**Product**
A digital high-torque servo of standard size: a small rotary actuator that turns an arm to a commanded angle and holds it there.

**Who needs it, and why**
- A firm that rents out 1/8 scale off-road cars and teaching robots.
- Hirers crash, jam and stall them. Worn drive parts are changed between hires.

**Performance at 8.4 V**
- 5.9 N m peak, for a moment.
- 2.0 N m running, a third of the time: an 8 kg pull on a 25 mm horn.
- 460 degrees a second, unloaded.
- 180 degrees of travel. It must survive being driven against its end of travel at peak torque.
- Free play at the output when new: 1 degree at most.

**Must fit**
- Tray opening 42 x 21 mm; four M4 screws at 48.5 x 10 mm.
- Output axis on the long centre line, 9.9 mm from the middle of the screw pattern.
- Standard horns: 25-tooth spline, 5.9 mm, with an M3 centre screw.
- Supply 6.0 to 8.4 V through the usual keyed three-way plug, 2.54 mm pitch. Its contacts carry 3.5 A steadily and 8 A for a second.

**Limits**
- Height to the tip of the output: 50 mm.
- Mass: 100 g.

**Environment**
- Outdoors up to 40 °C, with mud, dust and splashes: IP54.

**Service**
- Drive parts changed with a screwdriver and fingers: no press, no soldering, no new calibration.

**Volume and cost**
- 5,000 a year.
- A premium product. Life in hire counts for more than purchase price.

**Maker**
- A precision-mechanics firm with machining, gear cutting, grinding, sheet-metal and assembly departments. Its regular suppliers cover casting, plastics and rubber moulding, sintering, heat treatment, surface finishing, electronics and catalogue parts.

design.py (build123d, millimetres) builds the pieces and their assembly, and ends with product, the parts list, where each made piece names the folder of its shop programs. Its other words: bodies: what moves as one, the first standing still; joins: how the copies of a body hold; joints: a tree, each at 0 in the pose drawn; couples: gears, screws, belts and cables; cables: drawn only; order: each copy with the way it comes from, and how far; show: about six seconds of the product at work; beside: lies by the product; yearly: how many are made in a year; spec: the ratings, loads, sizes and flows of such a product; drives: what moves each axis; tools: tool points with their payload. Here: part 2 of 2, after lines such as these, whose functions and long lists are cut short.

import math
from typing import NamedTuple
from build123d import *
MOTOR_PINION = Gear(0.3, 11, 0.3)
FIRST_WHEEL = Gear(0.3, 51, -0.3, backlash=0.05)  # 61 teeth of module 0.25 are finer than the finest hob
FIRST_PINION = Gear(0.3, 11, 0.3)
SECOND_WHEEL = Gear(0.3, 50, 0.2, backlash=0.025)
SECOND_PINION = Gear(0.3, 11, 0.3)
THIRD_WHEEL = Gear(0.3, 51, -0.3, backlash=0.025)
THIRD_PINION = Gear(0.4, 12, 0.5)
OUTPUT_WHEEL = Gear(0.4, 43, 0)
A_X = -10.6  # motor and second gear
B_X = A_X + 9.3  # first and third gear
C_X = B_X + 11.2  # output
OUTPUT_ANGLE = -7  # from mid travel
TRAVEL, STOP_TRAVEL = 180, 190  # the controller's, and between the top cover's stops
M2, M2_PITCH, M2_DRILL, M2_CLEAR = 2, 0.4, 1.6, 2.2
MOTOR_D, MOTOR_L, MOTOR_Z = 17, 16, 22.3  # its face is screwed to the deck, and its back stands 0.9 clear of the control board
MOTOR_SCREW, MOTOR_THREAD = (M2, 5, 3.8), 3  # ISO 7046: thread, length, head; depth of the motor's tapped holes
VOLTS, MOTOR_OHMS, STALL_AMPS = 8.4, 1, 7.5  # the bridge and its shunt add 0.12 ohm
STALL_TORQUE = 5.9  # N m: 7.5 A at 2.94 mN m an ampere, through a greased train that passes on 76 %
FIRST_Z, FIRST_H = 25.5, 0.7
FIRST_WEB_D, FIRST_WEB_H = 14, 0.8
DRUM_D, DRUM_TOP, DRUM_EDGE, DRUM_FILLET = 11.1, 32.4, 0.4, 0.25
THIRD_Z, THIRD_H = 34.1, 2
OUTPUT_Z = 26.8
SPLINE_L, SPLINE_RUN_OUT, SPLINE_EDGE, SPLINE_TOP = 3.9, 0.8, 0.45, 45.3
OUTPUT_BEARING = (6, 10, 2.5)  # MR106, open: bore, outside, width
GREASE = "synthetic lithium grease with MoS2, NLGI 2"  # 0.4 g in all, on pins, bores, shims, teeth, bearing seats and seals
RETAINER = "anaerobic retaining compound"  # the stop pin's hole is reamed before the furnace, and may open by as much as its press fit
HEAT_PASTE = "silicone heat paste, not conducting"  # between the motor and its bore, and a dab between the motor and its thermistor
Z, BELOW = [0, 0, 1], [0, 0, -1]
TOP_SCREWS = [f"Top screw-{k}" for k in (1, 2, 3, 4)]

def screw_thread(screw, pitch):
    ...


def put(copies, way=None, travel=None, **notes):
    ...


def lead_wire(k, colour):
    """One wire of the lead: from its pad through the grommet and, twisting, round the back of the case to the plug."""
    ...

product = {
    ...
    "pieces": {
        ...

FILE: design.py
        "Motor screw": {"bought": "countersunk screw ISO 7046 M2 x 5, with a locking patch", "material": "steel", "finish": "blackened steel", "grams": 0.14,
                        "threads": screw_thread(MOTOR_SCREW, M2_PITCH)},
        "Sensor screw": {"bought": "ISO4762 M2x10", "finish": "blackened steel"},  # fitted with thread locker
        "Sensor socket": {"bought": "board socket 1 x 4, 1.27 pitch, 4.3 high, surface mount, 1 A", "material": "nylon", "finish": "black plastic", "grams": 0.1},
        "Sensor plug": {"bought": "stacking pin header 1 x 4, 1.27 pitch, body 5 high, 1 A", "material": "nylon", "finish": "black plastic", "grams": 0.12},
        "Lead plug": {"bought": "keyed JR servo plug, 3 ways at 2.54 (ground, 8.4 V supply, pulse), 3.5 A, 8 A for a second", "material": "nylon", "finish": "black plastic", "grams": 0.5},
    },
    "bodies": {
        "case": ["Middle case-1"],
        "output": ["Output gear-1", "Stop pin-1", "Output bearing outer ring-1", "Output bearing inner ring-2", "Output bearing outer ring-2",
                   "Shaft seal-1", "Magnet carrier-1", "Magnet-1"],
        "third gear": ["Third wheel-1", "Third pinion-1"],
        "second gear": ["Second wheel-1", "Second pinion-1"],
        "first gear": ["First wheel-1", "First pinion-1"],
        "rotor": ["Motor rotor-1", "Motor pinion-1"],
    },
    "joins": [
        ["Motor pinion-1", "Motor rotor-1", "glue"],
        ["First pinion-1", "First wheel-1", "press"],
        ["Second pinion-1", "Second wheel-1", "press"],
        ["Third pinion-1", "Third wheel-1", "press"],
        ["Short gear pin-1", "Middle case-1", "press"],
        ["Deck bush-1", "Middle case-1", "press"],
        ["Long gear pin-1", "Deck bush-1", "press"],
        ["Cover bush-1", "Top cover-1", "press"],
        ["Key pin-1", "Middle case-1", "press"],
        ["Stop pin-1", "Output gear-1", "press"],
        ["Output bearing outer ring-1", "Output gear-1", "press"],
        ["Magnet carrier-1", "Output gear-1", "press"],
        ["Magnet-1", "Magnet carrier-1", "glue"],
        ["Shaft seal-1", "Output gear-1", "press"],  # stretched on by 3 %, and squeezed only by the top cover
        ["Deck seal-1", "Middle case-1", "press"],  # stretched on, and squeezed only by the top cover
        ["Motor stator-1", "Control board-1", "solder"],
        ["Sensor socket-1", "Sensor board-1", "solder"],
        ["Sensor plug-1", "Control board-1", "solder"],
        ["Sensor plug-1", "Sensor socket-1", "press"],  # plugged in, and held by its contacts' friction
    ],
    "joints": [
        {"name": "output", "type": "hinge", "on": "case", "moves": "output", "at": [C_X, 0, OUTPUT_Z + OUTPUT_BEARING[2] / 2], "axis": Z,
         "range": [-TRAVEL / 2 - OUTPUT_ANGLE, TRAVEL / 2 - OUTPUT_ANGLE]},
        {"name": "third gear", "type": "hinge", "on": "case", "moves": "third gear", "at": [B_X, 0, THIRD_Z], "axis": Z},
        {"name": "second gear", "type": "hinge", "on": "case", "moves": "second gear", "at": [A_X, 0, DRUM_TOP], "axis": Z},
        {"name": "first gear", "type": "hinge", "on": "case", "moves": "first gear", "at": [B_X, 0, FIRST_Z + FIRST_WEB_H], "axis": Z},
        {"name": "rotor", "type": "hinge", "on": "case", "moves": "rotor", "at": [A_X, 0, MOTOR_Z], "axis": Z},
    ],
    "couples": [
        {"follows": "third gear", "drive": "output", "ratio": -OUTPUT_WHEEL.teeth / THIRD_PINION.teeth, "between": ["Third pinion-1", "Output gear-1"]},
        {"follows": "second gear", "drive": "third gear", "ratio": -THIRD_WHEEL.teeth / SECOND_PINION.teeth, "between": ["Second pinion-1", "Third wheel-1"]},
        {"follows": "first gear", "drive": "second gear", "ratio": -SECOND_WHEEL.teeth / FIRST_PINION.teeth, "between": ["First pinion-1", "Second wheel-1"]},
        {"follows": "rotor", "drive": "first gear", "ratio": -FIRST_WHEEL.teeth / MOTOR_PINION.teeth, "between": ["Motor pinion-1", "First wheel-1"]},
    ],
    "drives": [{"joint": "output", "by": ["Motor stator-1", "Motor rotor-1"], "rated": 2.0, "peak": STALL_TORQUE, "speed": 460, "brake": False}],
    "tools": [{"on": "Output gear-1", "at": [C_X, 0, SPLINE_TOP], "payload_kg": 8}],  # it hangs on the user's horn, 25 from the axis
    # Rails: VBAT, 6 to 8.4 V from the receiver or its battery, 2.5 A at the rated torque and 7.5 A at stall, over the brown and red wires
    # (22 AWG) to J1 of the control board; +5V, 150 mA at most, from its regulator U2, for the controller U1 and both sensors.
    # Motor: three half bridges Q1 to Q6 (10 A), to the phase pins that are soldered into J2. Its Hall sensors: pins in J3, to inputs of U1.
    # Angle sensor: header J4 plugs into the sensor board's socket, I2C of U1. Command pulse: orange wire, through R10 and Q10 to U1.
    # Protection: the bridge's current returns through the shunt R12, and the thermistor R14 lies under the motor; U1 reads both.
    # There is no brake, fan, fuse or stop button: the host cuts VBAT. U1's firmware, which isn't part of this design, keeps the travel,
    # limits the current to 7.5 A, cuts a stall back to 1.5 A after 0.6 s, and derates from 70 C.
    "cables": [lead_wire(k, colour) for k, colour in ((-1, "brown plastic"), (0, "red plastic"), (1, "orange plastic"))],
    "order": [
        put(["Middle case-1"]),
        put(["Key pin-1"], BELOW, 6),
        {"group": "pin B", "steps": [put(["Deck bush-1"]), put(["Long gear pin-1"], Z, 5)]},
        put(["@pin B"], Z, 15),  # the ram bears on the bush's flange
        put(["Short gear pin-1"], Z, 15),

        # Motor and electrics
        {"group": "sensor", "steps": [put(["Sensor board-1"]), put(["Sensor socket-1"], BELOW, 5)]},
        put(["@sensor"], BELOW, 20),
        put(["Sensor screw-1", "Sensor screw-2"], BELOW, 25),
        {"group": "motor", "steps": [put(["Motor stator-1", "Motor rotor-1"]), put(["Motor pinion-1"], Z, 5)]},
        put(["@motor"], BELOW, 30, apply=HEAT_PASTE),
        put(["Motor screw-1", "Motor screw-2"], Z, 18),
        # The lead is drawn through the grommet and soldered to the board on the bench. The board then slides on to the motor's pins and
        # into the sensor's socket, the grommet into its notch, and the motor's pins are soldered from the open underside.
        {"group": "board", "steps": [put(["Control board-1"]), put(["Sensor plug-1"], Z, 5), put(["Grommet-1"], [1, 0, 0], 8)]},
        put(["@board"], BELOW, 15, apply=HEAT_PASTE),
        {"group": "cover", "steps": [put(["Bottom cover-1"]), put(["Cover seal-1"], Z, 5), put(["Thermal pad-1"], Z, 5)]},
        put(["@cover"], BELOW, 8, apply=GREASE),
        put([f"Case screw-{k}" for k in (1, 2, 3, 4)], BELOW, 12),

        # Gears: each drops straight on, is held down by the top cover, and lifts off by hand for a gear change
        {"group": "first gear", "steps": [put(["First wheel-1"]), put(["First pinion-1"], Z, 5)]},
        put(["@first gear"], Z, 15, apply=GREASE),
        put(["Shim-1", "Shim-2"], Z, 12, apply=GREASE),
        {"group": "second gear", "steps": [put(["Second wheel-1"]), put(["Second pinion-1"], Z, 5)]},
        put(["@second gear"], Z, 15, apply=GREASE),
        # The bearing is pressed in by its outer ring. The magnet is glued in last, its poles in line with the stop pin, so a spare gear keeps the zero.
        {"group": "output gear", "steps": [put(["Output gear-1"]), put(["Stop pin-1"], Z, 18, apply=RETAINER), put(["Magnet carrier-1"], BELOW, 10),
                                           put(["Output bearing inner ring-1", "Output bearing outer ring-1"], BELOW, 15), put(["Magnet-1"], BELOW, 5)]},
        put(["@output gear"], Z, 22, apply=GREASE),
        {"group": "third gear", "steps": [put(["Third wheel-1"]), put(["Third pinion-1"], BELOW, 5)]},
        put(["@third gear"], Z, 20, apply=GREASE),
        put(["Output bearing inner ring-2", "Output bearing outer ring-2"], Z, 12),
        put(["Shaft seal-1"], Z, 10, apply=GREASE),
        put(["Deck seal-1"], Z, 25),
        put(["Lead plug-1"], [0, 1, 0], 10),  # comes crimped on the lead
        {"group": "top", "steps": [put(["Top cover-1"]), put(["Cover bush-1"], BELOW, 15)]},
        put(["@top"], Z, 20),
        put(TOP_SCREWS, Z, 16),
    ],
    "beside": ["Top cover-1", "Cover bush-1", *TOP_SCREWS],
    "show": [
        {"move": {"output": TRAVEL / 2 - OUTPUT_ANGLE}, "seconds": 1.5},
        {"move": {"output": -TRAVEL / 2 - OUTPUT_ANGLE}, "seconds": 3},
        {"move": {"output": 0}, "seconds": 1.5},
    ],
    "spec": {"size": [None, None, SPLINE_TOP], "grams": 92,
             "volts": VOLTS, "watts": VOLTS * STALL_AMPS, "loads": [{"joint": "output", "newton_metres": STALL_TORQUE}]},
}
